We need a hybrid solar inverter for family houses: one box on the wall that ties together solar panels, a 48 V battery (40 to 60 V), the grid and a generator, and feeds the house at 230 V, 50 Hz. Installers hang several boxes for this today and want one. It should give at least 14 kW continuously, charge and discharge the battery at 250 A or more, and pass through a full 100 A house supply. Roofs have up to three faces with two strings each, up to 22 A and 450 V a face. When the grid drops out, the house should be switched over within 10 ms. Please keep losses under 1 kW at full output, whatever the source.

It hangs outdoors under an eave in air up to 40 °C, so IP65 for the electronics, and it has to pass IEC 62109. Two people carry and hang it: 55 kg at most, and no more than 600 wide, 850 high and 350 mm off the wall with everything that sticks out. Nobody should be able to lift it off the wall without tools. Cables come from below through M40 and M25 entries. Battery lugs are for M10 with palms up to 32 mm wide, AC lugs for M8, wall anchors M8. Our data logger plugs on underneath: nine-pin D plug, two M4 screws 60 mm apart.

The installer should reach the terminals without uncovering the power electronics, and be able to cut off the panels by hand at the unit and padlock that. Owners read and set it at the front. Fans, if you use any, must be replaceable with the unit hanging; there's 600 mm free at each side. We plan 20,000 a year at a middle price: not the cheapest, but it has to compete.

The designer's answer:

**What the numbers ask for**

I rate the output at 16 kW, which is 69.6 A at 230 V and leaves room over the 14 kW asked. The battery side gets 290 A, or 16 kW drawn at 55 V. Each roof face gets its own tracker for 26 A. The passthrough path must carry 100 A, more than the inverter's own 69.6 A.

At 48 kg, each of two carriers lifts about 240 N. On the wall the weight is 48 × 9.81 = 471 N. With its centre about 120 mm out, it pulls the top off the wall with only some 85 N.

**Keeping rain out and heat moving**

From the battery, the transistors lose about 16 × 10 + 8 × 27 + 12 × 22 = 640 W. Blowing outside air over the boards would be simplest, but IP65 means dust-tight. So the electronics sit in a sealed room 186 deep, with an open air chamber 96 deep behind it.

A fanless sink is a real alternative. Filling the size limits, it could have 47 fins of 123 × 430 at 10 mm pitch, about 5 m². At an assumed 4 W/m²K, 640 W warms that by 32 K, which works. But it adds about 5.5 kg of aluminium plus a larger case, and puts the unit near 54 kg with every dimension used up. Four 80 mm fans avoid that. At an estimated 200 m³/h, 850 W warms the air by about 14 K.

The sink is 6063, 400 × 330, with 65 fins 78 high: 65 × 2 × 0.078 × 0.33 = 3.3 m². The gaps are 4.7 wide and nearly 17 times as deep, hard to extrude at this width, so the fins are skived. The back is then faced, grooved, drilled and tapped in one set-up.

**Chokes and transformers outside the sealed room**

The windings give off roughly 150 W. Inside the box, that would join about 50 W from the boards. The box has some 0.75 m² of outside wall; at 8 W/m²K, 200 W means 33 K over a 40 °C day, and the capacitors would pay for it. So the seven large wound parts are potted in finned A380 die castings that close windows in the back wall. Their terminals face inward and their fins stand in the fan air. The deeper pots set the chamber: 73 of room, 3 of floor and 16 of fin make 92, leaving 2 to the shroud's inner face.

**Joining 48 V to a 400 V bus**

People handle the battery, so it is isolated from bus and mains by transformers at 40 kHz. Sixty volts on 3 turns round 600 mm² gives 60 / (4 × 40,000 × 3 × 0.0006) = 0.21 T. With 0.09 T more from 17 A of DC that is 0.30 T, against some 0.39 T at which power ferrite saturates at 100 °C.

One transformer on the same core would need about 514 mm² of copper in 620 mm² of winding room, or 83%. Litz fills 42 to 49% here. So there are two, sharing the battery current, with their secondaries in series.

Three boost stages feed the bus from the roof. A full bridge makes the mains, followed by two chokes and a filter.

**Forty-two power devices on one flat face**

Transistors and diodes lie in pairs on 1 mm alumina pads. A stainless spring clip presses each pair, with an estimated 70 N on each device. Its shoulder screw seats on the sink, so the screw and not the fitter sets the force. Moulded holders keep the 21 clips under access holes in the boards. The devices can therefore be soldered in a jig that levels their backs, and the stage tested, before it goes into the case.

**Heavy current**

Battery bars are 30 × 4 tinned copper. At the 9 mm insulator hole 84 mm² remain, so 290 A means 3.5 A/mm². Each pole has two M10 studs 33 apart, which just clears 32 mm palms. A 400 A strip fuse sits in the plus line.

AC bars are 16 × 3. At their 4.5 mm fixing hole 34.5 mm² remain, so 100 A means 2.9 A/mm². All are blanked, and bent where they change level, which suits 20,000 sets.

**Case, covers and wiring bay**

The frame is a welded box of 2 mm 5052 aluminium: a U-shaped tray, two sides and a crossbar. For case and covers together, steel 1.2 thick would add about 4.5 kg, most of the mass in hand, and would rust at every scratch.

The crossbar carries the joint between two drawn covers. The lower one bares the terminals, while a clear guard stays over the fuse and most of the relays and bars. Cups round the eleven cover screws stop on the rim when the 6 mm foam is squeezed to 4.2, so tightening can't crush it. The screws at the joint stand 427 apart, so each cover has a channel welded along that edge.

**Hanging, lifting and servicing**

A steel strap drops onto two hooks of a wall bracket, and two feet screwed to the wall stop it being lifted off.

Folding handles of 10 mm stainless rod stand out against their posts. With the unit lifted from its back, each leg takes 120 N at 25.5 mm from the post's edge. That is 3,060 / 98 = 31 MPa, against a yield of about 205 for 304. The posts' M8 studs, bored 3.2 for the detents, are weaker: 120 × 38.5 / 25 = 185 MPa if the nut gives no clamping. Its torque has to be worked out so that the post's face stays shut on the shroud, or the stud made thicker.

The four cooling fans ride on a tray that slides out to the right after two screws. It needs about 445 mm of travel.

**What is bought**

Fans, six-pole isolator, push button, relays, capacitors, glands, vents, rail terminals, fuse and screen are catalogue parts. Volume gives no reason to make them.

**Order of assembly**

Weld and coat the case, then press in its nuts. Wind and pot the coils; screw pots and sink on from inside. Fit the rear cable gland, the shroud with its handles and hanger, then the glands below. Lower the tested power stages onto greased pads and drive the clip screws. Add straps, the lower harnesses, wiring bay, bars and isolator, then the upper boards and their harnesses. Slide in the fan tray and close the covers.

**Check against the brief**

- **Power:** designed for 16 kW; heat to be tested. Missed on battery alone at low voltage: with 850 W lost, 14 kW needs 14,850 / 290 = 51 V. At 40 V it would take 14,850 / 40 = 371 A, and so more transistors, capacitors and copper; I ask the buyer whether 14 kW from 51 V upward is enough. The model below is still built for 290 A, without those additions.
- **Battery current:** 290 A by design; to be tested. At 40 V the 32 input capacitors would take an estimated 177 A of ripple against 32 × 5.6 = 179 A rated, so there is no margin there. Before release it needs more capacitors, or a current limit nearer the 250 A asked at low voltage.
- **Passthrough:** to be tested. The bars have room, but the relays are rated at exactly 100 A. Their heating in the closed box has to be worked out, and larger ones chosen if it is too much.
- **Roof:** 26 A a face and 500 V; to be tested.
- **Losses and changeover:** 850 W and 6 ms are estimates; to be tested.
- **IP65, IEC 62109, 40 °C air:** to be tested.
- **Mass:** met at 48 kg against 55, to be confirmed on the scales.
- **Size:** met. With handles out and knob, glands and wall gap counted, it is 537 × 749 × 305, against 600 × 850 × 350.
- **Hanging:** met. The feet have to be unscrewed before it lifts off.
- **Cables, anchors and logger:** met for M40 and M25 entries, anchors (slots 9 wide) and logger (M4 threads 60 apart). Battery lugs must be crimped on after the cable has passed its gland. Sealing is open where a face has two strings: four cables then share one M25 gland, and the four-hole inserts this takes aren't in the model yet.
- **Terminal access:** met for reach, but missed for safe touch: the terminals themselves are bare once the cover is off. Every source must be isolated first, followed by a five-minute wait for the bus. The battery studs, AC studs and neutral bar need clip-on covers that keep fingers out, one to each port, so that only the port being wired is bare. Still to be worked out are openings that pass the cables but no finger, even at a port left empty, a catch that holds on the tapered barriers, and room for the strap from the neutral bar to the load's stud. The model below still lacks these covers, and can't be released without them.
- **Cutting off the panels:** met. Lockout padlocks commonly have shackles of 6 to 6.5 mm, which 5 mm holes would refuse, so the holes in knob and eye are 7 mm. The bodies are about 20 mm thick and would foul the case if the holes' middle were only 8 mm off it. It is 14 mm off, which leaves 14 − 10 = 4 mm behind such a body.
- **Front controls:** met, with a screen, four keys and four lamps.
- **Fan service:** met. The four cooling fans come out within 600 mm, on the right side only. A fifth, which stirs the air in the sealed room, comes out forward with the upper cover off.
- **Price:** not costed; quotes for 20,000 a year have to show whether it competes.

design.py (build123d, millimetres) builds the pieces and their assembly, and ends with product, the parts list, where each made piece names the folder of its shop programs. Its other words: bodies: what moves as one, the first standing still; joins: how the copies of a body hold; joints: a tree, each at 0 in the pose drawn; after: joints that move first; holds_by: the pair that keeps a setting, or hand, or load; stops: copies that meet at the end of a range; followers: pushed along until they touch; springs: their two ends; order: each copy with the way it comes from, and how far; show: about six seconds of the product at work; stands: false if it is held, hung or bolted down; mounted: what a wall, door or bench holds; comes_out: pulls right out; yearly: how many are made in a year; spec: the ratings, loads, sizes and flows of such a product; drives: what moves each axis; tools: tool points with their payload; harnesses: wires and cables with their ends, holds and runs, cut to length. Part 1 of 6:

FILE: design.py
"""16 kW single-phase hybrid solar inverter, hung on a wall.

Sizes are given as the unit lies on its back on the assembly bench: x to the right of its middle, y from the case's
underside toward its top, z from the outside of the case's back wall toward the covers. at() hangs that on the wall.
"""
import math

from build123d import *


HANG_HEIGHT = 50  # underside of the case over the gland tips
PITCH = {3: 0.5, 4: 0.7, 5: 0.8, 6: 1, 8: 1.25, 10: 1.5}  # ISO 261 coarse
CLEAR = {3: 3.4, 4: 4.5, 5: 5.5, 6: 6.6, 8: 9, 10: 11}  # ISO 273 medium
CAP_HEAD = {3: (5.5, 2.5), 4: (7, 3), 5: (8.5, 4), 6: (10, 5)}  # ISO 4762: diameter, socket
PAN_HEAD = {3: (5.6, 2.4), 4: (8, 3.1), 4.2: (8, 3.5), 5: (9.5, 3.7), 6: (12, 4.6)}  # ISO 7045, ISO 7049: diameter, height
FLATS = {3: 5.5, 4: 7, 5: 8, 6: 10, 8: 13, 10: 16}  # ISO 4017, ISO 4032
BOLT_HEAD = {5: 3.5, 8: 5.3, 10: 6.4}
NUT_HEIGHT = {3: 2.4, 4: 3.2, 6: 5.2, 8: 6.8, 10: 8.4}
WASHER = {4: (4.3, 9, 0.8), 5: (5.3, 10, 1), 6: (6.4, 12, 1.6), 8: (8.4, 16, 1.6), 10: (10.5, 20, 2)}  # ISO 7089
SPRING_WASHER = {5: (5.3, 11, 1.2), 6: (6.4, 14, 1.5), 8: (8.4, 18, 2), 10: (10.5, 23, 2.5)}  # DIN 6796, pressed flat
TOOTHED_WASHER = {4: (4.3, 8, 0.5)}  # DIN 6797 A, pressed flat
SAFETY_WASHER = {3: (3.2, 5.5, 0.45)}  # ribbed disc spring, pressed flat
CLINCH = {3: (4.2, 6.3, 1.5), 4: (5.4, 7.9, 2), 5: (6.4, 8.7, 2), 6: (8.7, 11, 4)}  # hole, body, height
SUNK_HEAD = 6.72  # ISO 10642 M3
STANDOFF_HOLE = 7.1
CLINCH_GRIP = 0.09  # knurl over the hole
STANDOFF_THREAD = 7.5
STUD_FLANGE = 1
BLIND_THREAD = 7.5  # in the sink and the pots
MOULD_DRAFT = 1


def grid(xs, ys):
    return [(x, y) for y in ys for x in xs]


def row(middle, pitch, count):
    return [middle + pitch * (k - (count - 1) / 2) for k in range(count)]


def polar(radius, angle):
    return radius * math.cos(math.radians(angle)), radius * math.sin(math.radians(angle))


def around(middles, offsets):
    return [(x + dx, y + dy) for x, y in middles for dx, dy in offsets]


# Covers
COVER_W, COVER_H, COVER_DEPTH, COVER_CORNER = 464, 716, 22, 20
COVER_T = 2
COVER_EDGE = 4  # radius of the front edge
FRONT = 186
COVER_INSIDE = FRONT - COVER_T
SPLIT, SPLIT_GAP = 290, 1.5
UPPER_SCREWS = grid(row(0, 180, 3), [667]) + grid(row(0, 427, 2), [488, SPLIT + 18])
LOWER_SCREWS = grid(row(0, 427, 2), [SPLIT - 18, 15])
CUP_BORE, CUP_SEAT = 10.2, 5
CUP_HOLE, CUP_HEAD, CUP_PILOT, CUP_PRESS, CUP_EDGE = 12.5, 15, 12.3, 0.08, 0.4
CUP_SINK = (CUP_HEAD - CUP_HOLE - CUP_PRESS) / 2
DRAIN_D, DRAIN_X, DRAIN_Z = 5, row(0, 120, 3), FRONT - 12
GASKET_T, GASKET_W, GASKET_SQUEEZE = 6, 10, 0.3
STIFFENER_L, STIFFENER_W, STIFFENER_LEG, STIFFENERS = 380, 36, 22, grid([0], row(SPLIT, -86, 2))  # upper cover, wiring cover
STRAP_STUDS = {"upper": (170, 400), "wiring": (170, 60)}

# Case
CASE_W, CASE_H = 450, 682
CASE_T = 2
CASE_BEND = 2 * CASE_T  # outside radius
RIM = COVER_INSIDE - GASKET_T * (1 - GASKET_SQUEEZE)
SIDE_RIM, END_RIM, MITRE = 30, 34, 14
OPENING_W = CASE_W - 2 * SIDE_RIM
CROSSBAR_W, CROSSBAR_LEG = 36, 30
EARTH_STUD = (56.5, 26)
SIDE_STUDS = [(460, 150), (215, 150)]  # y, z of the cover straps' studs

# Display
OVERLAY_D, OVERLAY_Y, OVERLAY_FLAT, OVERLAY_T = 181, 460.5, 394, 0.3
SCREEN_W, SCREEN_H, SCREEN_CORNER, SCREEN_Y = 78, 54, 2, 478
LAMP_D, LAMPS = 5.5, grid(row(0, 22, 4), [514])
LENS_FLANGE = (7.5, 1.2)
KEY_SIZE, KEY_Y = 11, 426.5
KEYS = {"escape": (-22.5, KEY_Y), "up": (0, KEY_Y + 12.5), "down": (0, KEY_Y - 12.5), "enter": (22.5, KEY_Y)}
KEY_RISE, KEY_HEIGHT, KEY_STEM, KEY_TRAVEL = 0.7, 9.5, 3.5, 0.25  # the stem ends 0.2 under the embossed film
SCREEN_WINDOW, LAMP_HOLE, KEY_HOLE = (SCREEN_W + 3, SCREEN_H + 3, 1), LAMP_D + 0.2, 9  # in the cover
SCREEN_FRAME, SCREEN_GLASS = ((SCREEN_W + more, SCREEN_H + more) for more in (10, 2))
SCREEN_SEAL_W, SCREEN_SEAL_T, SCREEN_SEAL_ROOM = 3.5, 2, 1.4
KEY_PINS = grid(row(0, 6.5, 2), row(0, 4.5, 2))
SCREEN_PINS, SCREEN_PIN_HOLE, KEY_PIN_HOLE = grid([-41], row(0, 2.54, 14)), 1, 1.1
DISPLAY_BOSS = 7
DISPLAY_FACE = COVER_INSIDE - DISPLAY_BOSS
DISPLAY_SCREWS = grid(row(0, 40, 2), [410]) + grid(row(0, 100, 2), [440, 522])

# Underside: x, z of each fitting. Glands: thread, its length, flats, corners, cap from and to, dome, height, bore
LARGE_GLAND = (40, 15, 52, 56, 16, 36, 50, 45.5, 30)  # EN 62444 M40 x 1.5
SMALL_GLAND = (25, 11, 33, 36.5, 13, 31, 32, 40, 16)  # EN 62444 M25 x 1.5
FAN_GLAND = (16, 9, 20, 22, 9, 19, 19, 24, 8)  # EN 62444 M16 x 1.5
GLAND_PLAY = 0.3
THREAD_SEALS = {40: (42, 2), 25: (27, 1.5), 16: (16.5, 1), 12: (12.5, 1)}  # O-ring under each shoulder: bore, cord
PLUG_D, PLUG_RISE = 40, 4.5
LARGE_GLANDS = [(-177, 93), (-115, 122)] + grid(row(110.5, 64.5, 3), [122])  # battery 2, generator, load, grid
SMALL_GLANDS = grid(row(-33, 45, 2), [127]) + grid(row(-33, 45, 3), [77])  # data 2, solar 3
BREATHER_THREAD, BREATHERS = 12, grid([185], [64, 34])
FAN_GLAND_AT = (200, 38)
LOGGER_AT = (137.5, 49.5)
LOGGER_PLATE, LOGGER_T, LOGGER_WINDOW = (41, 81), 3, (17, 39)
LOGGER_SEAL_T = 2
LOGGER_SCREWS = grid(row(0, 29, 2), row(0, 69, 2))
LOGGER_TAPS = grid([0], row(0, 60, 2))
DSUB_POSTS = grid([0], row(0, 25, 2))  # IEC 60807-3, shell E
DSUB_PINS, DSUB_HOLE = grid([-1.42], row(0, -2.77, 5)) + grid([1.42], row(0, -2.77, 4)), 1
LOGGER_BOARD = (39, 79)

# Left side: y, z of each control
ISOLATOR_AT, BUTTON_AT = (328, 115), (250, 114)
ISOLATOR_SIDE, ISOLATOR_DECK, ISOLATOR_POLES, ISOLATOR_HEAD, ENTRY_W, ENTRY_DEPTH = 54, 12, 6, 26, 7.5, 14
ISOLATOR_CLAMPS = row(0, 32, 2)  # a driver passes the crossbar to the lower ones
ISOLATOR_BUSH, ISOLATOR_PEG, PEG_D, SHAFT_D, SHAFT_SQUARE, SHAFT_TOP = 16, (0, 13), 3, 8, 6, 20
ISOLATOR_NUT_D, ISOLATOR_NUT_FLATS, ISOLATOR_NUT_H = 30, 27, 3
KNOB_PLATE_D, KNOB_PLATE_T, KNOB_D, KNOB_UNDER, KNOB_FACE = 38, 3.2, 36, 7, 10
KNOB_NOSE, KNOB_TAIL, KNOB_THICK = (22, 26), (-29, 34), 10.5  # reach along the grip and height there; thickness
PADLOCK_AT, PADLOCK_D, LOCK_EYE_X, LOCK_EYE_T = (-20.5, 14), 7, 15, 2
EYE_W = 15
EYE_FOOT, EYE_RING = (-5, 10.5), 35  # from and to; under the knob plate
KNOB_HEEL = (-16, KNOB_PLATE_T + 0.7)  # where the tail steps down, and to what height
KNOB_EDGE, KNOB_ROUND = 2, 0.8  # outside, inside
KNOB_CORE_W, KNOB_BOSS, KNOB_PLAY, KNOB_SEAT = 5.5, 11, 0.16, SHAFT_TOP + 1.6
BUTTON_HOLE, BUTTON_BEZEL, BUTTON_RISE, BUTTON_RING, BUTTON_CAP = 22.4, 28, 3, 19.5, 16  # IEC 60947-5-1, 22 mm hole
BUTTON_TRAVEL, BUTTON_DEPTH, CAP_L, TAG_L, TAG_PITCH, TAGS = 2.5, 34, 12, 6, 3, 6  # two poles and the lamp
BUTTON_SEAL, RING_SQUEEZE = (23, 1), 0.25  # O-ring: bore, cord
ISOLATOR_CORNER, ISOLATOR_COLLAR, ISOLATOR_SEAL_T, ISOLATOR_SEAL_ROOM = 6, 19, 2, 1.6

# Shroud, handles and hanging
SHROUD_DEPTH = 96
SHROUD_FLANGE = 20
SHROUD_SCREWS = grid(row(0, 100, 5), [12, CASE_H - 12])
SLOT_L, SLOT_W, SLOT_PITCH, SLOT_COUNT = 48, 7.5, 55, 7
SLOT_ROWS = row(-47, -12, 6)
HANDLE_Y, HANDLE_Z, HANDLE_SPAN, HANDLE_D, HANDLE_REACH, HANDLE_BEND = 349, -50, 100, 10, 30, 12
HANDLE_POST_D, HANDLE_POST_H, POST_EDGE, PIVOT_H = 16, 13, 1, 8.5
HANDLE_TAIL, TAIL_CHAMFER, FORK_W, HANDLE_STUD_L = 4.5, 2.3, 11, 16
DIMPLE_D, DIMPLE_DEPTH = 2, 0.5  # in each end of the rod
PIVOT_D, PIVOT_WALL, PIVOT_HOLE = 4, 0.8, 4.3  # ISO 8752 spring pin, and its hole in the handle
DETENT_D, DETENT_BORE, DETENT_WIRE, DETENT_FREE, DETENT_FLOOR = 3, 3.2, 0.5, 17.5, -12  # ball and spring
FORK_FLOOR, DETENT_Z = PIVOT_H - FORK_W / 2, PIVOT_H - (HANDLE_D + DETENT_D) / 2
DETENT_FITTED = DETENT_Z - DETENT_FLOOR - math.sqrt(DETENT_WIRE * (DETENT_D - DETENT_WIRE))
DETENT_DROP = PIVOT_H - DETENT_Z - HANDLE_TAIL - math.sqrt(DETENT_D ** 2 - DIMPLE_D ** 2) / 2
ANGLE_T, ANGLE_L, ANGLE_LEGS = 2.5, 130, (21.5, 66)  # behind each handle
ANGLE_X, ANGLE_Y = 209, row(0, 80, 2)  # its screws
ANGLE_SCREWS = around([(0, HANDLE_Y)], grid([-ANGLE_X, ANGLE_X], ANGLE_Y))
HANDLE_FEET = grid(row(HANDLE_Y, HANDLE_SPAN, 2), [HANDLE_Z])
WALL = -118
HANGER_T, HANGER_H, EAR_FRONT = 3, 50, -62
EAR_AT, EAR_HOLES = (CASE_H - HANGER_H / 2, -78), grid(row(0, 24, 2), row(0, 18, 2))  # y, z
EAR_SCREWS = around([EAR_AT], EAR_HOLES)
EAR_PLATE, EAR_PLATE_T = (40, 28), 2
HOOK_X, HOOK_FOOT, HOOK_SEAT, HOOK_KNEE, HOOK_TIP, HOOK_POINT = 180, 638, 652, 660, 680, 1
HOOK_REACH, HANGER_OFF = 21.5, 4.5  # from the wall: with the shroud against the hooks, the hanger still passes the bracket's plate
NOTCH_MOUTH = 50  # narrows at 45 degrees
BRACKET_W, BRACKET_BOTTOM = 442, 580
ANCHOR_SLOT = (22, 9)  # for M8 wall anchors
ANCHORS = grid(row(0, 190, 3), [593, 618])
FOOT_X, FOOT_W, FOOT_DROP, FOOT_SLOT_Y = row(0, 378, 2), 44, 30, -15
FOOT_STEP, FOOT_TOP, FOOT_SCREWS = 3.5, 42, grid(row(0, 22, 2), [30])

# Cooling
FAN_SIDE, FAN_BORE, FAN_HUB, FAN_FLANGE = 80, 76.4, 35, 4
FAN_HOLES = grid(row(0, 71.5, 2), row(0, 71.5, 2))
FAN_DEPTH, STIR_DEPTH = 38, 25
FANS = grid(row(0, 96, 4), [-47])  # x, z
TRAY_T, TRAY_Y, BAFFLE_W = 1.5, 187.5, 440
TRAY_BACK, TRAY_FRONT, TRAY_BOTTOM = -92, -1, 126
LEDGE = (12, 6, 1.5)  # angle: leg on the wall, leg under the tray, thickness
HATCH_BOTTOM, HATCH_WINDOW = 72, (92, 192.5)  # in the shroud's right side: from, to
HATCH_SCREWS = grid([82], row(-SHROUD_DEPTH / 2, 70, 2))  # y, z
HATCH_PULL, HATCH_PULL_Y = (44, 11), 104  # a slot for the fingertips
STIR_Y, STIR_Z, STIR_T, STIR_SCREWS = 612, 84, 1.5, grid(row(0, 32, 2), [630])
SINK_W, SINK_L, SINK_Y, SINK_BASE, SINK_DEPTH = 400, 330, 361, 12, 90
FIN_COUNT, FIN_PITCH, FIN_T = 65, 6.2, 1.5
SINK_LAND, WINDOW_CORNER, SEAL_INSET, SEAL_CORNER, GROOVE_W = 22, 6, 6, 8, 8
SEAL_W, SEAL_T, SEAL_ROOM = 5, 3, 2
SINK_SCREWS = grid(row(0, SINK_W - 30, 2), row(SINK_Y, 75, 5)) + grid(row(0, 92, 3), row(SINK_Y, SINK_L - 30, 2))

# Potted magnetics
BOOST_POTS = grid(row(0, 113, 3), [86])
UPPER_POTS = grid(row(0, 109, 4), [596])
TRANSFORMER_POTS, CHOKE_POTS = UPPER_POTS[:2], UPPER_POTS[2:]
POTS = BOOST_POTS + UPPER_POTS
POT_SIDE, POT_WALL, POT_CORNER, POT_DRAFT, POT_BOSS, POT_CORE = 92, 3, 8, 1.5, 8, 9
POT_LAND, POT_FLANGE = (92, 114), (106, 128)
POT_SCREWS = grid(row(0, 60, 2), row(0, 106, 2))
BOOST_DEPTH, UPPER_DEPTH, POT_FIN, POT_FINS = 47, 73, 16, row(0, 9, 9)
POT_LEVEL, LINER_T = -1, 2
BOOST_WINDOW, TRANSFORMER_WINDOW, CHOKE_WINDOW = (72, 30), (50, 88), (50, 72)
RING_CORE = (62, 32.6, 25)  # outside, inside, height
RING_BUILD, TURN_GAP = 6, 4
E_WIDTH, E_HALF, E_STACK, E_LEG, E_WINDOW = 80, 38, 30, 20, (20, 28)  # E 80/38/30
CORE_GAP = 0.6  # in a transformer's centre leg: 17 A of DC in the primary adds only 0.09 T
FORMER_WALL, FORMER_PLAY, COIL_BUILD, COIL_L = 1.1, 0.4, 17, 54
FORMER = (E_LEG + 2 * (FORMER_WALL + FORMER_PLAY), E_STACK + 2 * (FORMER_WALL + FORMER_PLAY))
PRIMARY_BUILD, BARRIER_T, BARRIER_L, SECONDARY_L = 5, 5.5, 49, 46  # one over the other; the barrier sets the leakage, 5.7 uH at each secondary
COIL_Z = LINER_T - UPPER_DEPTH + COIL_BUILD + FORMER[1] / 2
COIL_TOP = COIL_Z + COIL_BUILD + FORMER[1] / 2
RING_Z = LINER_T - BOOST_DEPTH + RING_BUILD
RING_TOP = RING_Z + RING_CORE[2] + RING_BUILD
COIL_POST, PRIMARY_POST = (10, 6.5), (14, 9.5)  # across the flats; bore of the solder cup
POST_L, POST_THREAD, SOLDER_CUP, LEAD_PLAY, CROP_EDGE = 20, 11, 5, 0.1, 0.3  # the top and the cup's floor count from the pot's mouth
HEADER, HEADER_T, HEADER_PLAY = (42, 96, 3), SEAL_ROOM, 0.1  # width, length, corner; it lies in two notches of the pot's land
SOCKET_WALL, SOCKET_H, SOCKET_DRAFT, HEADER_LOBE, POST_TURN = 2, 8, 0.6, 20, 30
POST_FLANGE = 1.5
POST_FOOT = -HEADER_T - POST_FLANGE
BOOST_POSTS = grid(row(0, 46, 2), [0])
PRIMARY_PAIR, SECONDARY_PAIR = (grid(row(0, 20, 2), [y]) for y in (-32, 13))
CHOKE_POSTS = [(way * SECONDARY_PAIR[1][0], way * SECONDARY_PAIR[1][1]) for way in (-1, 1)]
POT_POSTS = {"Boost": [(BOOST_POSTS, COIL_POST)], "Transformer": [(PRIMARY_PAIR, PRIMARY_POST), (SECONDARY_PAIR, COIL_POST)], "Choke": [(CHOKE_POSTS, COIL_POST)]}
PRIMARY_TOP = COIL_TOP - COIL_BUILD + PRIMARY_BUILD
PRIMARY_TAIL = (16, 11)  # the litz leaves the coil flat, then turns up: width, length
BLOCKING_CAP, BLOCKING_LUG = (57.5, 45, 30), 14

# Temperature sensors
PROBE_D, PROBE_L, PROBE_TOP, PROBE_PLAY = 4, 22, 2, 0.2  # it stands in a hole of the header, and is potted beside its winding
PROBE_OFF = PROBE_D / 2 + PROBE_PLAY
POT_PROBES = {"Boost": (0, RING_BUILD + PROBE_OFF - RING_CORE[1] / 2), "Transformer": (0, COIL_L / 2 + PROBE_OFF), "Choke": (12, -COIL_L / 2 - PROBE_OFF)}
WINDING_PROBES = [point for pots, at in zip((BOOST_POTS, TRANSFORMER_POTS, CHOKE_POTS), POT_PROBES.values()) for point in around(pots, [at])]
SINK_PROBES = {(0, 392): 0, (0, 488): 180}  # between the two power stages, beside the bus-side IGBTs and between MOSFETs and bridge; each with its turn
LUG_PROBE, PROBE_BARREL, PROBE_REACH = (3.7, 7.2, 0.8), (3.6, 8), 13  # ring: hole, outside, thickness; barrel: side, length


# Boards. Left, right, bottom, top
BOARDS = {"Battery board": (-215, -4, 214, 538), "Power board": (4, 186, 204, 538), "Output board": (6, 194, 152, 424),
          "Control board": (-186, -6, 420, 536), "Auxiliary board": (6, 180, 442, 556), "Comms board": (-74, 30, 158, 238),
          "Display board": (-56, 56, 402, 530), "Mains supply board": (34, 194, 174, 262), "Capacitor board": (49, 214, 518, 675)}
BOARD_T, HEAVY_T, BOARD_CORNER, FILM_T = 1.6, 2, 2, 0.5
LOW_LEVEL, LONG_PILLAR, SHORT_PILLAR = 10, 60, 30
LOW_FACE = LOW_LEVEL + HEAVY_T
HIGH_LEVEL = LOW_FACE + LONG_PILLAR
HIGH_FACE = HIGH_LEVEL + HEAVY_T
SUPPLY_PILLAR = 50  # the mains supply board stands over the relays
SUPPLY_LEVEL = HIGH_FACE + SUPPLY_PILLAR
NOTCHES = {"Output board": (-1, 28, 98), "Capacitor board": (1, 54, 44)}  # in the lower left or right corner: side, width, length
BATTERY_BOARD_SCREWS = [(-172, 228), (-66, 228), (-128, 275)]
SOLAR_PILLAR, RIBBON_PILLAR = (-68, 275), (-12, 320)
POWER_BOARD_SCREWS = grid([12, 172], [228])
CONTROL_PILLARS = [(-172, 428), (-12, 428), (-132, 528), (-12, 528)]
OUTPUT_PILLARS = grid([12, 172], [315, 402])
AUX_PILLARS = grid([12, 172], [450, 528])
GUARD_PILLARS = grid([40, 188], [182, 236])
COMMS_PILLARS = grid([-68, 24], [164, 232])
JACKS, JACK_PEGS, JACK_PEG_HOLE = grid(row(-15, 17, 4), [165.5]), grid(row(0, 11.43, 2), [0]), 3.2  # IEC 60603-7 sockets, between their pegs
LOW_SCREWS, LOW_PILLARS = BATTERY_BOARD_SCREWS + POWER_BOARD_SCREWS, [RIBBON_PILLAR] + CONTROL_PILLARS + OUTPUT_PILLARS + AUX_PILLARS
LOW_SUPPORTS = LOW_SCREWS + LOW_PILLARS + [SOLAR_PILLAR]
BATTERY_SUPPORTS, POWER_SUPPORTS = ([p for p in LOW_SUPPORTS if side * p[0] > 0] for side in (-1, 1))
SINK_SUPPORTS = [p for p in LOW_SUPPORTS if p[1] < SINK_Y + SINK_L / 2]
WALL_SUPPORTS = [p for p in LOW_SUPPORTS if p not in SINK_SUPPORTS]
TO247, TO247_HOLE, TO247_LEADS = (15.9, 21, 5), 6.2, grid(row(0, 5.45, 3), [-19])  # JEDEC TO-247, about its hole
DIODE_LEADS, TO247_LEAD_HOLE = TO247_LEADS[::2], 1.6
PAIR = grid(row(0, 25, 2), [6])  # two TO-247s about the screw of their clip, which presses over their chips
PAD, WIDE_PAD, PAD_HOLE = (41.6, 25, 1), (45.6, 28, 1), 5  # one under each pair; the wide ones give 4 of creepage round the devices on the bus
PAD_SHIFT, PAD_CORNER, PAD_PLAY, ACCESS_HOLE = 1.5, 1, 0.4, 7
DEVICE_HOLE, DEVICE_THREAD, DEVICE_TOP = 3.6, 7.5, PAD[2] + TO247[2]
SHOULDER, SHOULDER_HEAD, SHOULDER_THREAD = (4, 8), (6, 3), 6  # of a clip's screw, which seats on the sink: diameter, length
CLIP_T, CLIP_W, CLIP_TIP_W, CLIP_KNEE, CLIP_BEND, CLIP_HOLE = 0.8, 14, 6, 4.5, 4, 4.6
CLIP_SPRING = 0.5  # how far each leg is sprung: 70 N on each device
CLIP_REACH, CLIP_LEVEL = PAIR[1][0], SHOULDER[1] - CLIP_T
CLIP_ANGLE = math.degrees(math.atan2(CLIP_LEVEL - DEVICE_TOP, CLIP_REACH - CLIP_KNEE))
HOLDER_H, HOLDER_WALL, HOLDER_PLAY, HOLDER_PEG = 3.8, 1.2, 0.4, (3.4, 2)
MOSFET_PAIRS = grid(row(-92, 42, 4), [456, 488])
LINK_PAIRS = grid([-42], row(314, 46, 4))  # turned a quarter, leads to the right
BRIDGE_PAIRS, BOOST_PAIRS = (grid(row(92, 46, 3), ys) for ys in ([y for _, y in MOSFET_PAIRS[::4]], [308]))
PAIR_SCREWS = MOSFET_PAIRS + LINK_PAIRS + BRIDGE_PAIRS + BOOST_PAIRS
MOSFETS, BRIDGE_IGBTS = around(MOSFET_PAIRS, PAIR), around(BRIDGE_PAIRS, PAIR)
LINK_IGBTS = around(LINK_PAIRS, [(-y, x) for x, y in PAIR])
BOOST_IGBTS, BOOST_DIODES = around(BOOST_PAIRS, PAIR[:1]), around(BOOST_PAIRS, PAIR[1:])
POWER_COLUMNS = row(BOOST_PAIRS[1][0], 23, 6)
BUS_CAP, BUS_CAPS = (35, 50, 10, 1.5), grid(row(92, 37, 4), row(383, 38, 3))  # diameter, height, lead pitch, lead
BANK_CAPS = grid(row(128, 40, 4), row(619, 37, 3))  # the other half of the bus capacitors, on a board of their own over the chokes
BANK_PILLARS, BANK_POSTS = [(88, 637.5), (208, 637.5), (128, 600.5), (136, 555)], grid(row(97, 20, 2), [528])
BANK_POST = (30, 8, 5, 10, 10)  # it carries the current between the boards: height, stud, thread, flats, depth of the thread
BATTERY_CAP, BATTERY_ROWS = (18, 40, 7.5, 0.8), row(359, 20, 11)
BATTERY_CAPS = grid([-204], BATTERY_ROWS) + grid([-184], BATTERY_ROWS[:9]) + grid([-128, -69], BATTERY_ROWS[2:8])
FILM_CAP, FILM_PINS, FILM_CAPS = (35, 57.5, 50), grid(row(0, 20.3, 2), row(0, 52.5, 2)), grid([130], row(347, 60, 2))
RELAY, RELAYS = (33, 38, 42), grid(row(114, 34, 4), [222, 264])
RELAY_PINS, RELAY_COIL_PINS = grid(row(0, 20, 2), [-13, -5]), grid(row(0, 10, 2), [14])
RELAY_HOLE, RELAY_COIL_HOLE, FILM_HOLE = 3.3, 1.3, 1.5
FILTER_AT, FILTER_CORE, FILTER_BUILD, FILTER_CORNER = (71, 362), (63, 38, 25), 5, 2
FILTER_SLACK, FILTER_BEND = 0.5, 1.7  # the turns bear on the corners of their leg, and stand off its flats
FILTER_BASE, FILTER_BASE_T = (80, 62, 10), 1.5  # width, length, corner
FILTER_LEVEL = HIGH_FACE + FILTER_BASE_T + FILTER_BUILD
FILTER_PIN_D, FILTER_PIN_L, FILTER_PIN_TAIL, FILTER_PIN_HOLE = 5, 24, 4, 5.3
FILTER_PINS = [polar(FILTER_CORE[0] / 2 + FILTER_BUILD + FILTER_PIN_D / 2, angle) for angle in (25, 155, 205, 335)]
TERMINAL_D, TERMINAL_H, TERMINAL_SPIGOT = 12, 8, 8
TERMINAL_HOLE = TERMINAL_SPIGOT + 0.2
LOW_STUD, HIGH_STUD = LOW_FACE + TERMINAL_H, HIGH_FACE + TERMINAL_H
BANK_LEVEL = LOW_STUD + BANK_POST[0]
BANK_FACE, BANK_PILLAR = BANK_LEVEL + HEAVY_T, BANK_LEVEL - LOW_LEVEL
PRIMARY_POSTS, SECONDARY_POSTS = (around(TRANSFORMER_POTS, pair) for pair in (PRIMARY_PAIR, SECONDARY_PAIR))
BLOCKING_POSTS = SECONDARY_POSTS[1:3]  # the first secondary's end and the second's start, so that their voltages add
PRIMARY_TERMINALS = [(x, 528) for x, _ in PRIMARY_POSTS]
SECONDARY_TERMINALS = grid([-15], [372, 394])
LINK_SPAN, LINK_Y = 28, [254, 278]
BOOST_TERMINALS, SOLAR_TERMINALS = grid(POWER_COLUMNS, LINK_Y[:1]), grid(POWER_COLUMNS, LINK_Y[1:])
CHOKE_INLETS, CHOKE_OUTLETS = around(CHOKE_POTS, CHOKE_POSTS[:1]), around(CHOKE_POTS, CHOKE_POSTS[1:])
BRIDGE_TERMINALS = [(x, PRIMARY_TERMINALS[0][1]) for x, _ in CHOKE_INLETS]
FILTER_TERMINALS = grid([170], [358, 384])

# Plugged links: the plug's family, its nets from pin 1 on, and on each board its header's reference, middle and turn
LINKS = {
    "battery ribbon": ("IDC", "+12V +12V GND GND GND PWM_AH PWM_AL PWM_BH PWM_BL GND PWM_CH PWM_CL PWM_DH PWM_DL GATES_OFF GND V_BAT I_BAT I_LINK T_BOOST".split(),
                       {"Battery board": ("J1", (-180, 480), 0), "Control board": ("J1", (-180, 480), 0)}),
    "power ribbon": ("IDC", ("+12V +12V GND GND PWM_VH PWM_VL GATES_OFF PWM_UH PWM_UL GND PWM_PV1 PWM_PV2 PWM_PV3 EARTH_TEST GND VMID V_BUS_P V_BUS_M "
                             "V_PV1 V_PV2 V_PV3 I_PV1 I_PV2 I_PV3 T_CHOKES GND").split(),
                     {"Power board": ("J1", (11, 352), 0), "Control board": ("J2", (-42, 427), 90)}),
    "output ribbon": ("IDC", "+12V +12V +12V GND GND GND K_GRID1 K_GRID2 K_GEN K_INV K_SAFE VMID V_GRID V_GEN V_LOAD V_INV I_GRID I_GEN I_INV I_LEAK".split(),
                      {"Output board": ("J1", (13, 370), 0), "Control board": ("J3", (-90, 427), 90)}),
    "comms ribbon": ("IDC", ("+12V GND GEN_START BMS_TX BMS_RX TEAM_TX TEAM_RX ISLAND PACK_TX PACK_RX PACK_DE METER_TX METER_RX METER_DE LOG_TX LOG_RX "
                             "GND VMID I_CLAMP T_PROBE").split(), {"Comms board": ("J1", (-42, 230), 90), "Control board": ("J4", (-42, 456), 90)}),
    "display ribbon": ("IDC", "+5V +5V GND GND LCD_TX GND LCD_RX GND RESET GND".split(),
                       {"Control board": ("J5", (-32, 523), 90), "Display board": ("J1", (-32, 523), 90, "back")}),
    "control supply": ("JST VH", ["+12V", "GND"], {"Auxiliary board": ("J3", (14, 478), 90), "Control board": ("J6", (-14, 478), 90)}),
    "fan signals": ("JST XH", "FAN_PWM GND TACH1 TACH2 TACH3 TACH4 TACH5 K_CHARGE".split(), {"Auxiliary board": ("J4", (14, 503), 90), "Control board": ("J7", (-14, 503), 90)}),
    "cooling fans": ("Micro-Fit", "FAN1+ FAN2+ FAN3+ FAN4+ TACH1 TACH2 GND GND GND GND TACH3 TACH4".split(), {"Auxiliary board": ("J5", (172, 506), 90)}),
    "stirring fan": ("JST XH", ["GND", "STIR_12V", "TACH5"], {"Auxiliary board": ("J6", (68, 549), 0)}),
    "button": ("JST XH", ["ON", "GND", "+12V", "LAMP_COIL"], {"Control board": ("J8", (-150, 427), 0)}),
    "logger": ("JST PH", ["LOG_12V", "LOG_TXD", "LOG_RXD", "GND"], {"Logger board": ("J1", (0, 22), 0, "back"), "Comms board": ("J2", (24, 186), 90)}),
    "battery tap": ("JST VH", ["BAT_TAP", "BAT_ON", "BAT-"], {"Battery board": ("J2", (-80, 427), 0), "Auxiliary board": ("J1", (34, 449), 0)}),
    "bus tap": ("JST VH", ["BUS_TAP", "", "", "BUS-"], {"Power board": ("J2", (179.5, 420), 90), "Auxiliary board": ("J2", (150, 449), 0)}),
    "generator tap": ("JST VH", ["GEN_L", "", "", "GEN_N"], {"Mains supply board": ("J1", (60, 181), 0)}),
    "load tap": ("JST VH", ["LOAD_L", "", "", "LOAD_N"], {"Mains supply board": ("J2", (113, 181), 0)}),
    "grid tap": ("JST VH", ["GRID_L", "", "", "GRID_N"], {"Mains supply board": ("J3", (166, 181), 0)}),
    "precharge": ("JST VH", ["BUS_TAP", "", "", "BUS-"], {"Mains supply board": ("J4", (130, 236), 0), "Auxiliary board": ("J7", (162, 475), 0)}),
    "mains supply": ("JST XH", ["+12V", "GND", "K_CHARGE", "GND"], {"Mains supply board": ("J5", (40, 251), 90), "Auxiliary board": ("J8", (14, 462), 0)}),
    "battery enable": ("JST XH", ["BAT_LIMITED", "BAT_ON"], {"Battery board": ("J3", (-207, 518), 90)}),
    "lower sink sensor": ("JST XH", ["T_SINK1", "GND"], {"Control board": ("J9", (-14, 443), 90)}),
    "upper sink sensor": ("JST XH", ["T_SINK2", "GND"], {"Control board": ("J10", (-14, 458), 90)}),
    "left transformer sensor": ("JST XH", ["T_TRANSFORMERS", "TRANSFORMER_CHAIN"], {"Control board": ("J11", (-163, 530), 0)}),
    "right transformer sensor": ("JST XH", ["TRANSFORMER_CHAIN", "GND"], {"Control board": ("J12", (-56, 530), 0)}),
    "left choke sensor": ("JST PH", ["T_CHOKES", "CHOKE_CHAIN"], {"Power board": ("J3", (66, 530), 0)}),
    "right choke sensor": ("JST PH", ["CHOKE_CHAIN", "GND"], {"Power board": ("J4", (180, 514), 90)}),
    "boost sensors": ("JST XH", "T_BOOST BOOST_CHAIN1 BOOST_CHAIN1 BOOST_CHAIN2 BOOST_CHAIN2 GND".split(), {"Battery board": ("J4", (-135, 220), 0)}),
}
BRANCH_FUSES = {"battery ribbon": 1, "power ribbon": 1, "output ribbon": 2, "comms ribbon": 0.75, "button": 0.25}  # A, in the 12 V that leaves the control board


def link_nets(link, board):
    """A link's nets as this board names them: behind a branch fuse, the 12 V is a net of its own."""
    fused = board == "Control board" and link in BRANCH_FUSES
    return [f"{link.split()[0].upper()}_12V" if fused and net == "+12V" else net for net in LINKS[link][1]]


# Wiring bay
BAY_W, BAY_BOTTOM, BAY_TOP, BAY_T, BAY_COLLAR = 386, 38, 244, 2, 1.7
BAY_LEVEL = LOW_LEVEL + SHORT_PILLAR
BAY_FACE = BAY_LEVEL + BAY_T
BAY_SUPPORTS = [(-184, 54), (-80, 54), (71, 54), (186, 76)] + grid([-184, -40, 104, 165], [186])
BLOCK_Y, BLOCK_L, BLOCK_H, BLOCK_WALL, BARRIER_H, BLOCK_EAR = 112, 56, 40, 3, 26, 10
STUD_Y, FIXING_Y, HEAD_TURN = -10, 13, 30
BAR_LEVEL = BAY_FACE + BLOCK_H
BLOCK_RISE, CRANK_Y = 26, 147  # the minus and AC studs stand so much higher, with their lugs in line with their glands
RAISED_LEVEL = BAR_LEVEL + BLOCK_RISE
BATTERY_X, BATTERY_BLOCK_W, BATTERY_POLES, BATTERY_EARS = -121, 144, row(0, 69, 2), row(0, 22, 2)
BATTERY_STUDS = row(0, 33, 2)  # each takes a palm 32 wide, DIN 46235 120 mm2, which is crimped on once its cable has passed the gland
BATTERY_BARRIERS, MINUS_TIER_W = row(0, BATTERY_POLES[1] - BATTERY_POLES[0], 3), 74.7
BATTERY_TIERS = [(0, BATTERY_BLOCK_W, BLOCK_H), ((BATTERY_BLOCK_W - MINUS_TIER_W) / 2, MINUS_TIER_W, BLOCK_H + BLOCK_RISE)]  # middle, width, height
BARS_X = -128
PLUS_X, MINUS_X = row(BARS_X, 60, 2)
BAR_W, BAR_T, BAR_HEAD, BAR_END, BAR_DROP_Y, BAR_BOLTS = 30, 4, 63, 12.5, 253, row(345, 55, 3)
SENSOR_AT, SHIELD_T, SHIELD_L, SHIELD_H = (MINUS_X, 270), 0.5, 13, 10.5  # the battery's current sensor, under the minus bar
FUSE_SPAN, FUSE_Y, FUSE_BLADE = 61, 194.5, 1.5  # strip fuse, M8 studs at 61
INSULATORS = grid([PLUS_X], row(FUSE_Y, FUSE_SPAN, 2)) + [(MINUS_X, FUSE_Y + FUSE_SPAN / 2)]
AC_BLOCKS, AC_BLOCK_W, AC_POLES = grid(row(113, 53, 3), [BLOCK_Y]), 52.5, row(0, 24, 2)  # generator, load, grid
AC_BARRIERS, AC_TIERS = row(0, 23.5, 3), [(0, AC_BLOCK_W, BLOCK_H + BLOCK_RISE)]
AC_X = [x + dx for x, _ in AC_BLOCKS for dx in AC_POLES]
AC_TERMINALS = grid(AC_X, [162])
STRAP_W, STRAP_T = 16, 3
LEAVES = 3  # of each strap to a coil post, so that it gives to a step in height
LEAF_T = STRAP_T / LEAVES
EARTH_BAR, BAR_FEET, BAR_WAYS = (110, 15, 10), grid(row(0, 92, 2), [0]), grid(row(0, 18, 4), [0])
EARTH_AT, NEUTRAL_AT, NEUTRAL_POST = (8, 54), (134, 54), 20
NEUTRAL_W, NEUTRAL_T = 20, 2
RAIL_AT, RAIL_L, RAIL_H, RAIL_SCREWS = (-9, BLOCK_Y), 76, 7.5, grid(row(0, 50, 2), [0])  # IEC 60715, 35 x 7.5
RAIL_TERMINAL_W, RAIL_TERMINAL_L, RAIL_TERMINALS, END_STOP_W = 10.2, 56.5, 6, 6
RAIL_SHOULDER, RAIL_NOSE, RAIL_NOSE_L, RAIL_ENTRY, RAIL_UPPER_ENTRY = 31.5, 51.5, 36, 17, 38
GUARD, GUARD_T, GUARD_LEGS = (-193, 194, 150, 264), 1.5, [(-186, 200), (BARS_X, 165), (BARS_X, GUARD_PILLARS[-1][1])]
GUARD_WINDOWS = [(-80, 33, GUARD[2], 226), (GUARD[0], -155, 236, GUARD[3])]  # over the comms board, and for the button's leads
GUARD_LEVEL = SUPPLY_LEVEL + HEAVY_T + SHORT_PILLAR
GUARD_LEG = GUARD_LEVEL - BAY_FACE - LONG_PILLAR
BAR_TERMINALS = grid([PLUS_X, MINUS_X], BAR_BOLTS)
BATTERY_TERMINALS = BAR_TERMINALS + PRIMARY_TERMINALS + SECONDARY_TERMINALS + grid([-LINK_SPAN / 2], LINK_Y)
POWER_TERMINALS = SOLAR_TERMINALS + BOOST_TERMINALS + BRIDGE_TERMINALS + grid([LINK_SPAN / 2], LINK_Y) + BANK_POSTS
OUTPUT_TERMINALS = AC_TERMINALS + FILTER_TERMINALS
BLOCK_EAR_Y = row(0, BLOCK_L + BLOCK_EAR, 2)
BLOCK_SCREWS = around([(BATTERY_X, BLOCK_Y)], grid(BATTERY_EARS, BLOCK_EAR_Y)) + around(AC_BLOCKS, grid([0], BLOCK_EAR_Y))
EARTH_FACE, NEUTRAL_FACE = BAY_FACE + EARTH_BAR[2], BAY_FACE + NEUTRAL_POST + EARTH_BAR[2]
EARTH_WAYS, NEUTRAL_WAYS = around([EARTH_AT], BAR_WAYS), around([NEUTRAL_AT], BAR_WAYS)
EARTH_WAY, NEUTRAL_WAY, LOAD_NEUTRAL = EARTH_WAYS[0], NEUTRAL_WAYS[1], (AC_X[3], BLOCK_Y + STUD_Y)

# What holds the wires
LUG_T = 1  # palm of a ring lug, DIN 46234
SADDLE, SADDLE_FLOOR, TIE_BASE = (22, 15, 9), 2, (19, 19, 5)
BOOST_SADDLES = {(-50, 165): 90, (40, 160): -45, (120, 165): 0}  # each with its turn
CHOKE_SADDLES = {(126, 628): 90, (202, 552): 0, (208, 470): 0}
SECONDARY_SADDLES = {(-90, 572): 90, (-23, 556): 0}
BAY_SADDLE, BAY_TIE, SECONDARY_TIE = (-14, 195), (31, 74), (-28, 422)
SADDLE_TURNS = {**BOOST_SADDLES, **CHOKE_SADDLES, **SECONDARY_SADDLES, SOLAR_PILLAR: 90, **dict.fromkeys([BAY_SADDLE, *OUTPUT_PILLARS], 0)}
LOW_SADDLES, HIGH_SADDLES = [*BOOST_SADDLES, *CHOKE_SADDLES][:-1], [*CHOKE_SADDLES, *SECONDARY_SADDLES][2:]  # on standoffs, on pillars
FAN_CABLE_TIES = [(420, 112), (295, 108), (190, 92), (100, 76)]  # y, z on the right wall
BUTTON_TIES = [(285, 150), (390, 145), (490, 110)]  # y, z on the left wall
SENSOR_TIES = [(45, 56), (-52, 56), (-158, 72), (-150, 165)]  # on the back wall, under the bay plate
LOGGER_TIE = (75, 62)  # x, z on the gland wall
TRAY_TIES = grid(row(28, 96, 3), [137])  # on the fan tray's back flange
FAN_PLUG = (214, 115, -61)  # behind the hatch
RIBBON_CLAMP, RIBBON_SLOT, CLAMP_REACH, CLAMP_FLOOR = (50, 12, 5), (44, 1), 30, 2  # the slot's middle lies CLAMP_REACH from the screw
WALL_STANDOFFS = WALL_SUPPORTS + BAY_SUPPORTS + STIR_SCREWS + LOW_SADDLES + HIGH_SADDLES + BANK_PILLARS
BAY_TAPS = BLOCK_SCREWS + GUARD_PILLARS + GUARD_LEGS + COMMS_PILLARS + around([RAIL_AT], RAIL_SCREWS) + [BAY_SADDLE]

UP = (Align.CENTER, Align.CENTER, Align.MIN)
DOWN = (Align.CENTER, Align.CENTER, Align.MAX)


# ---------------------------------------------------------------- Features that many pieces share

def drill(points, d, top, depth):
    with Locations(*[(x, y, top) for x, y in points]):
        Cylinder(d / 2, depth, align=DOWN, mode=Mode.SUBTRACT)


def countersink(points, d, head, top):
    with Locations(*[(x, y, top) for x, y in points]):
        CounterSinkHole(d / 2, head / 2, counter_sink_angle=90)


def tap_blind(points, d, top, depth):
    drill(points, d, top, depth)
    drill(points, d - PITCH[d], top, depth + 2 * PITCH[d])


def slab(x0, x1, y0, y1, z0, z1, mode=Mode.ADD):
    with Locations(((x0 + x1) / 2, (y0 + y1) / 2, (z0 + z1) / 2)):
        Box(abs(x1 - x0), abs(y1 - y0), abs(z1 - z0), mode=mode)


def roots(builder, z):
    """The edges at which bosses and ribs stand on the level faces at z."""
    return [edge for face in builder.faces().filter_by(Plane.XY) if abs(face.center().Z - z) < 0.01 for wire in face.inner_wires() for edge in wire.edges()]


def lean(height, angle=MOULD_DRAFT):
    return height * math.tan(math.radians(angle))


def folded(line, t):
    """Section of a sheet t thick with square bends of inside radius t, from the corners of its middle line."""
    line = [Vector(p) for p in line]
    ways = [(b - a).normalized() for a, b in zip(line, line[1:])]
    lefts = [Vector(-w.Y, w.X) * t / 2 for w in ways]
    shifts = [lefts[0], *(a + b for a, b in zip(lefts, lefts[1:])), lefts[-1]]
    with BuildSketch() as section:
        Polygon(*[p - s for p, s in zip(line, shifts)], *[p + s for p, s in zip(line, shifts)][::-1], align=None)
        for corner, shift, a, b in zip(line[1:], shifts[1:], ways, ways[1:]):
            inward = shift * a.cross(b).Z
            fillet(section.vertices().sort_by_distance(corner + inward)[0], t)
            fillet(section.vertices().sort_by_distance(corner - inward)[0], 2 * t)
    return section.sketch


def make_ring(bore, outside, height):
    with BuildPart() as ring:
        with BuildSketch():
            Circle(outside / 2)
            Circle(bore / 2, mode=Mode.SUBTRACT)
        extrude(amount=height)
    return ring.part


def make_o_ring(bore, cord):
    """Lies in its groove under z = 0 and stands out by its squeeze."""
    with BuildPart() as ring:
        with Locations((0, 0, cord * (RING_SQUEEZE - 0.5))):
            Torus((bore + cord) / 2, cord / 2)
    return ring.part


def ring_groove(bore, cord, plane):
    with BuildPart() as groove:
        with BuildSketch(plane):
            Circle(bore / 2 + 1.35 * cord)
            Circle(bore / 2, mode=Mode.SUBTRACT)
        extrude(amount=cord * (RING_SQUEEZE - 1))
    return groove.part


def make_frame_gasket(width, height, band, corner, t):
    """A flat foam frame at its free thickness."""
    with BuildPart() as gasket:
        with BuildSketch():
            RectangleRounded(width, height, corner)
            RectangleRounded(width - 2 * band, height - 2 * band, corner - band, mode=Mode.SUBTRACT)
        extrude(amount=t)
    return gasket.part

# ---------------------------------------------------------------- Case

def make_case_tray():
    """Back wall, top and gland wall in one U, with the rim turned in and mitred."""
    m, half = CASE_T / 2, CASE_W / 2
    with BuildPart() as tray:
        line = [(END_RIM, RIM - m), (m, RIM - m), (m, m), (CASE_H - m, m), (CASE_H - m, RIM - m), (CASE_H - END_RIM, RIM - m)]
        extrude(Plane.YZ * folded(line, CASE_T), amount=half - CASE_T, both=True)
        for side in (-1, 1):
            for end, way in ((0, 1), (CASE_H, -1)):
                root, knee, edge = (end + way * y for y in (CASE_BEND, MITRE, END_RIM))
                with BuildSketch(Plane.XY.offset(RIM)):
                    Polygon((side * (half - CASE_BEND), root), (side * half, root), (side * half, edge),
                            (side * OPENING_W / 2, edge), (side * OPENING_W / 2, knee), align=None)
                extrude(amount=CASE_T, both=True, mode=Mode.SUBTRACT)
        with BuildSketch():  # windows and holes of the back wall
            with Locations((0, SINK_Y)):
                RectangleRounded(SINK_W - 2 * SINK_LAND, SINK_L - 2 * SINK_LAND, WINDOW_CORNER)
            for pots, window in ((BOOST_POTS, BOOST_WINDOW), (TRANSFORMER_POTS, TRANSFORMER_WINDOW), (CHOKE_POTS, CHOKE_WINDOW)):
                with Locations(*pots):
                    RectangleRounded(*window, 8)
            for points, d in ((SINK_SCREWS + around(POTS, POT_SCREWS), CLEAR[4]), (SHROUD_SCREWS + ANGLE_SCREWS, CLEAR[5]), ([EARTH_STUD], 6),
                              (WALL_STANDOFFS, STANDOFF_HOLE), ([FAN_GLAND_AT], FAN_GLAND[0] + GLAND_PLAY)):
                with Locations(*points):
                    Circle(d / 2)
        extrude(amount=CASE_T, mode=Mode.SUBTRACT)
        with BuildSketch(Plane.XZ):
            for points, thread in ((LARGE_GLANDS, LARGE_GLAND[0]), (SMALL_GLANDS, SMALL_GLAND[0]), (BREATHERS, BREATHER_THREAD)):
                with Locations(*points):
                    Circle((thread + GLAND_PLAY) / 2)
            with Locations(LOGGER_AT):
                RectangleRounded(*LOGGER_WINDOW, 1)
                with Locations(*LOGGER_SCREWS):
                    Circle(CLINCH[3][0] / 2)
        extrude(amount=-CASE_T, mode=Mode.SUBTRACT)
        drill(UPPER_SCREWS[:3], CLINCH[5][0], RIM, CASE_T)
    return tray.part


def make_case_side(side):
    """Left (-1) or right (1) wall with its mitred rim; the outer face lies on x = 0."""
    m = CASE_T / 2
    with BuildPart() as wall:
        extrude(Plane.XZ * folded([(-side * m, 0), (-side * m, RIM - m), (-side * SIDE_RIM, RIM - m)], CASE_T), amount=CASE_H, dir=(0, 1, 0))
        for end, way in ((0, 1), (CASE_H, -1)):
            with BuildSketch(Plane.XY.offset(RIM)):
                Polygon((0, end), (0, end + way * CASE_BEND), (-side * CASE_BEND, end + way * CASE_BEND),
                        (-side * SIDE_RIM, end + way * MITRE), (-side * SIDE_RIM, end), align=None)
            extrude(amount=CASE_BEND, both=True, mode=Mode.SUBTRACT)
        if side < 0:
            with BuildSketch(Plane.YZ):
                with Locations(ISOLATOR_AT):
                    Circle((ISOLATOR_BUSH + GLAND_PLAY) / 2)
                    with Locations(ISOLATOR_PEG[::-1]):
                        Circle(PEG_D / 2 + 0.1)
                with Locations(BUTTON_AT):
                    Circle(BUTTON_HOLE / 2)
            extrude(amount=CASE_T, mode=Mode.SUBTRACT)
        drill([(x - side * CASE_W / 2, y) for x, y in UPPER_SCREWS + LOWER_SCREWS if side * x > OPENING_W / 2], CLINCH[5][0], RIM, CASE_T)
    return wall.part


def make_left_side():
    return make_case_side(-1)


def make_right_side():
    return make_case_side(1)


def make_channel(length, width, leg):
    """Along x, with its back on z = 0."""
    y, z = (width - CASE_T) / 2, -CASE_T / 2
    with BuildPart() as channel:
        extrude(Plane.YZ * folded([(-y, -leg), (-y, z), (y, z), (y, -leg)], CASE_T), amount=length / 2, both=True)
    return channel.part


def make_crossbar():
    """Lies behind the covers' joint; both gaskets close on it."""
    return make_channel(OPENING_W, CROSSBAR_W, CROSSBAR_LEG)


# ---------------------------------------------------------------- Covers and display

def cover_pan():
    """The drawn form that both covers share; its front lies on z = 0."""
    with BuildPart() as pan:
        with BuildSketch():
            with Locations((0, CASE_H / 2)):
                RectangleRounded(COVER_W, COVER_H, COVER_CORNER)
        extrude(amount=-COVER_DEPTH)
        fillet(pan.edges().group_by(Axis.Z)[-1], COVER_EDGE)
        offset(amount=-COVER_T, openings=pan.faces().sort_by(Axis.Z)[0])
    return pan.part


def make_upper_cover():
    with BuildPart() as cover:
        add(cover_pan())
        split(bisect_by=Plane((0, SPLIT + SPLIT_GAP / 2, 0), z_dir=(0, 1, 0)))
        countersink(UPPER_SCREWS, CUP_HOLE, CUP_HEAD, 0)
        drill(LAMPS, LAMP_HOLE, 0, COVER_T)
        drill(KEYS.values(), KEY_HOLE, 0, COVER_T)
        with BuildSketch():
            with Locations((0, SCREEN_Y)):
                RectangleRounded(*SCREEN_WINDOW)
        extrude(amount=-COVER_T, mode=Mode.SUBTRACT)
    return cover.part


def make_wiring_cover():
    with BuildPart() as cover:
        add(cover_pan())
        split(bisect_by=Plane((0, SPLIT - SPLIT_GAP / 2, 0), z_dir=(0, -1, 0)))
        countersink(LOWER_SCREWS, CUP_HOLE, CUP_HEAD, 0)
        with BuildSketch(Plane.XZ):
            with Locations(*grid(DRAIN_X, [DRAIN_Z - FRONT])):
                Circle(DRAIN_D / 2)
        extrude(amount=(COVER_H - CASE_H) / 2, mode=Mode.SUBTRACT)
    return cover.part


def make_cover_stiffener():
    """Holds a cover down on its gasket along the joint, where it has no skirt."""
    return make_channel(STIFFENER_L, STIFFENER_W, STIFFENER_LEG)


def make_screw_cup():
    """Sinks a cover screw. Its flush head draws the cover down, and its foot stops on the rim when the gasket is squeezed enough."""
    knurl = (CUP_HOLE + CUP_PRESS) / 2
    with BuildPart() as cup:
        Cone(knurl, CUP_HEAD / 2, CUP_SINK, align=DOWN)
        Cylinder(knurl, COVER_T, align=DOWN)
        Cylinder(CUP_PILOT / 2, FRONT - RIM, align=DOWN)
        chamfer(cup.edges().group_by(Axis.Z)[0], CUP_EDGE)
        CounterBoreHole(CLEAR[5] / 2, CUP_BORE / 2, CUP_SEAT)
    return cup.part


UPPER_GASKET = (SPLIT + 3, CASE_H - END_RIM + GASKET_W + 1)  # from, to
LOWER_GASKET = (END_RIM - GASKET_W - 1, SPLIT - 3)


def make_upper_gasket():
    return make_frame_gasket(OPENING_W + 2 * GASKET_W + 2, UPPER_GASKET[1] - UPPER_GASKET[0], GASKET_W, GASKET_W + 2, GASKET_T)


def make_wiring_gasket():
    return make_frame_gasket(OPENING_W + 2 * GASKET_W + 2, LOWER_GASKET[1] - LOWER_GASKET[0], GASKET_W, GASKET_W + 2, GASKET_T)


def overlay_outline():
    with BuildSketch() as outline:
        with Locations((0, OVERLAY_Y)):
            Circle(OVERLAY_D / 2)
        with Locations((0, OVERLAY_FLAT)):
            Rectangle(OVERLAY_D, OVERLAY_D, align=(Align.CENTER, Align.MAX), mode=Mode.SUBTRACT)
        with Locations((0, SCREEN_Y)):
            RectangleRounded(SCREEN_W, SCREEN_H, SCREEN_CORNER, mode=Mode.SUBTRACT)
        with Locations(*LAMPS):
            Circle(LAMP_HOLE / 2, mode=Mode.SUBTRACT)
    return outline.sketch


def key_pads(z):
    with BuildPart() as pads:
        with BuildSketch(Plane.XY.offset(z)):
            with Locations(*KEYS.values()):
                RectangleRounded(KEY_SIZE + 2 * KEY_RISE, KEY_SIZE + 2 * KEY_RISE, 1.5 + KEY_RISE)
        extrude(amount=KEY_RISE, taper=45)
    return pads.part


def make_overlay():
    """Adhesive film with the screen's window, four lamp spots and four embossed keys."""
    with BuildPart() as film:
        extrude(overlay_outline(), amount=OVERLAY_T)
        add(key_pads(OVERLAY_T))
        add(key_pads(0), mode=Mode.SUBTRACT)
    return film.part


def make_lamp_lens():
    """Light pipe; its flange is glued to the cover's inside, on z = 0."""
    rise, tail, r, t = COVER_T + OVERLAY_T, 5, LENS_FLANGE[0] / 2, LENS_FLANGE[1]
    with BuildPart() as lens:
        with BuildSketch(Plane.XZ):
            Polygon((0, -tail), (1.5 - lean(tail), -tail), (1.5, -t), (r, -t), (r, 0), (LAMP_D / 2, 0), (LAMP_D / 2 - lean(rise), rise), (0, rise), align=None)
        revolve(axis=Axis.Z)
    return lens.part


def make_screen():
    """Its frame stands on the board, which is z = 0, and squeezes a gasket against the cover; the glass lies flush under the overlay."""
    with BuildPart() as screen:
        Box(*SCREEN_FRAME, DISPLAY_BOSS - SCREEN_SEAL_ROOM, align=UP)
        Box(*SCREEN_GLASS, DISPLAY_BOSS + COVER_T, align=UP)
        with Locations(*SCREEN_PINS):
            Box(0.6, 0.6, 3, align=DOWN)
    return screen.part


def make_screen_gasket():
    return make_frame_gasket(*SCREEN_FRAME, SCREEN_SEAL_W, SCREEN_SEAL_W + SCREEN_WINDOW[2], SCREEN_SEAL_T)


def make_key_switch():
    with BuildPart() as body:
        Box(6, 6, 3.5, align=UP)
        drill([(0, 0)], KEY_STEM + 0.2, 3.5, 0.8 + KEY_TRAVEL)
        with Locations(*[(x, y, 1.3) for x, y in KEY_PINS]):
            Box(0.6, 0.6, 4.8, align=DOWN)
    return body.part


def make_key_stem():
    with BuildPart() as stem:
        with Locations((0, 0, KEY_HEIGHT)):
            Cylinder(KEY_STEM / 2, KEY_HEIGHT - 2.7, align=DOWN)
        chamfer(stem.edges().group_by(Axis.Z)[-1], 0.15)
    return stem.part
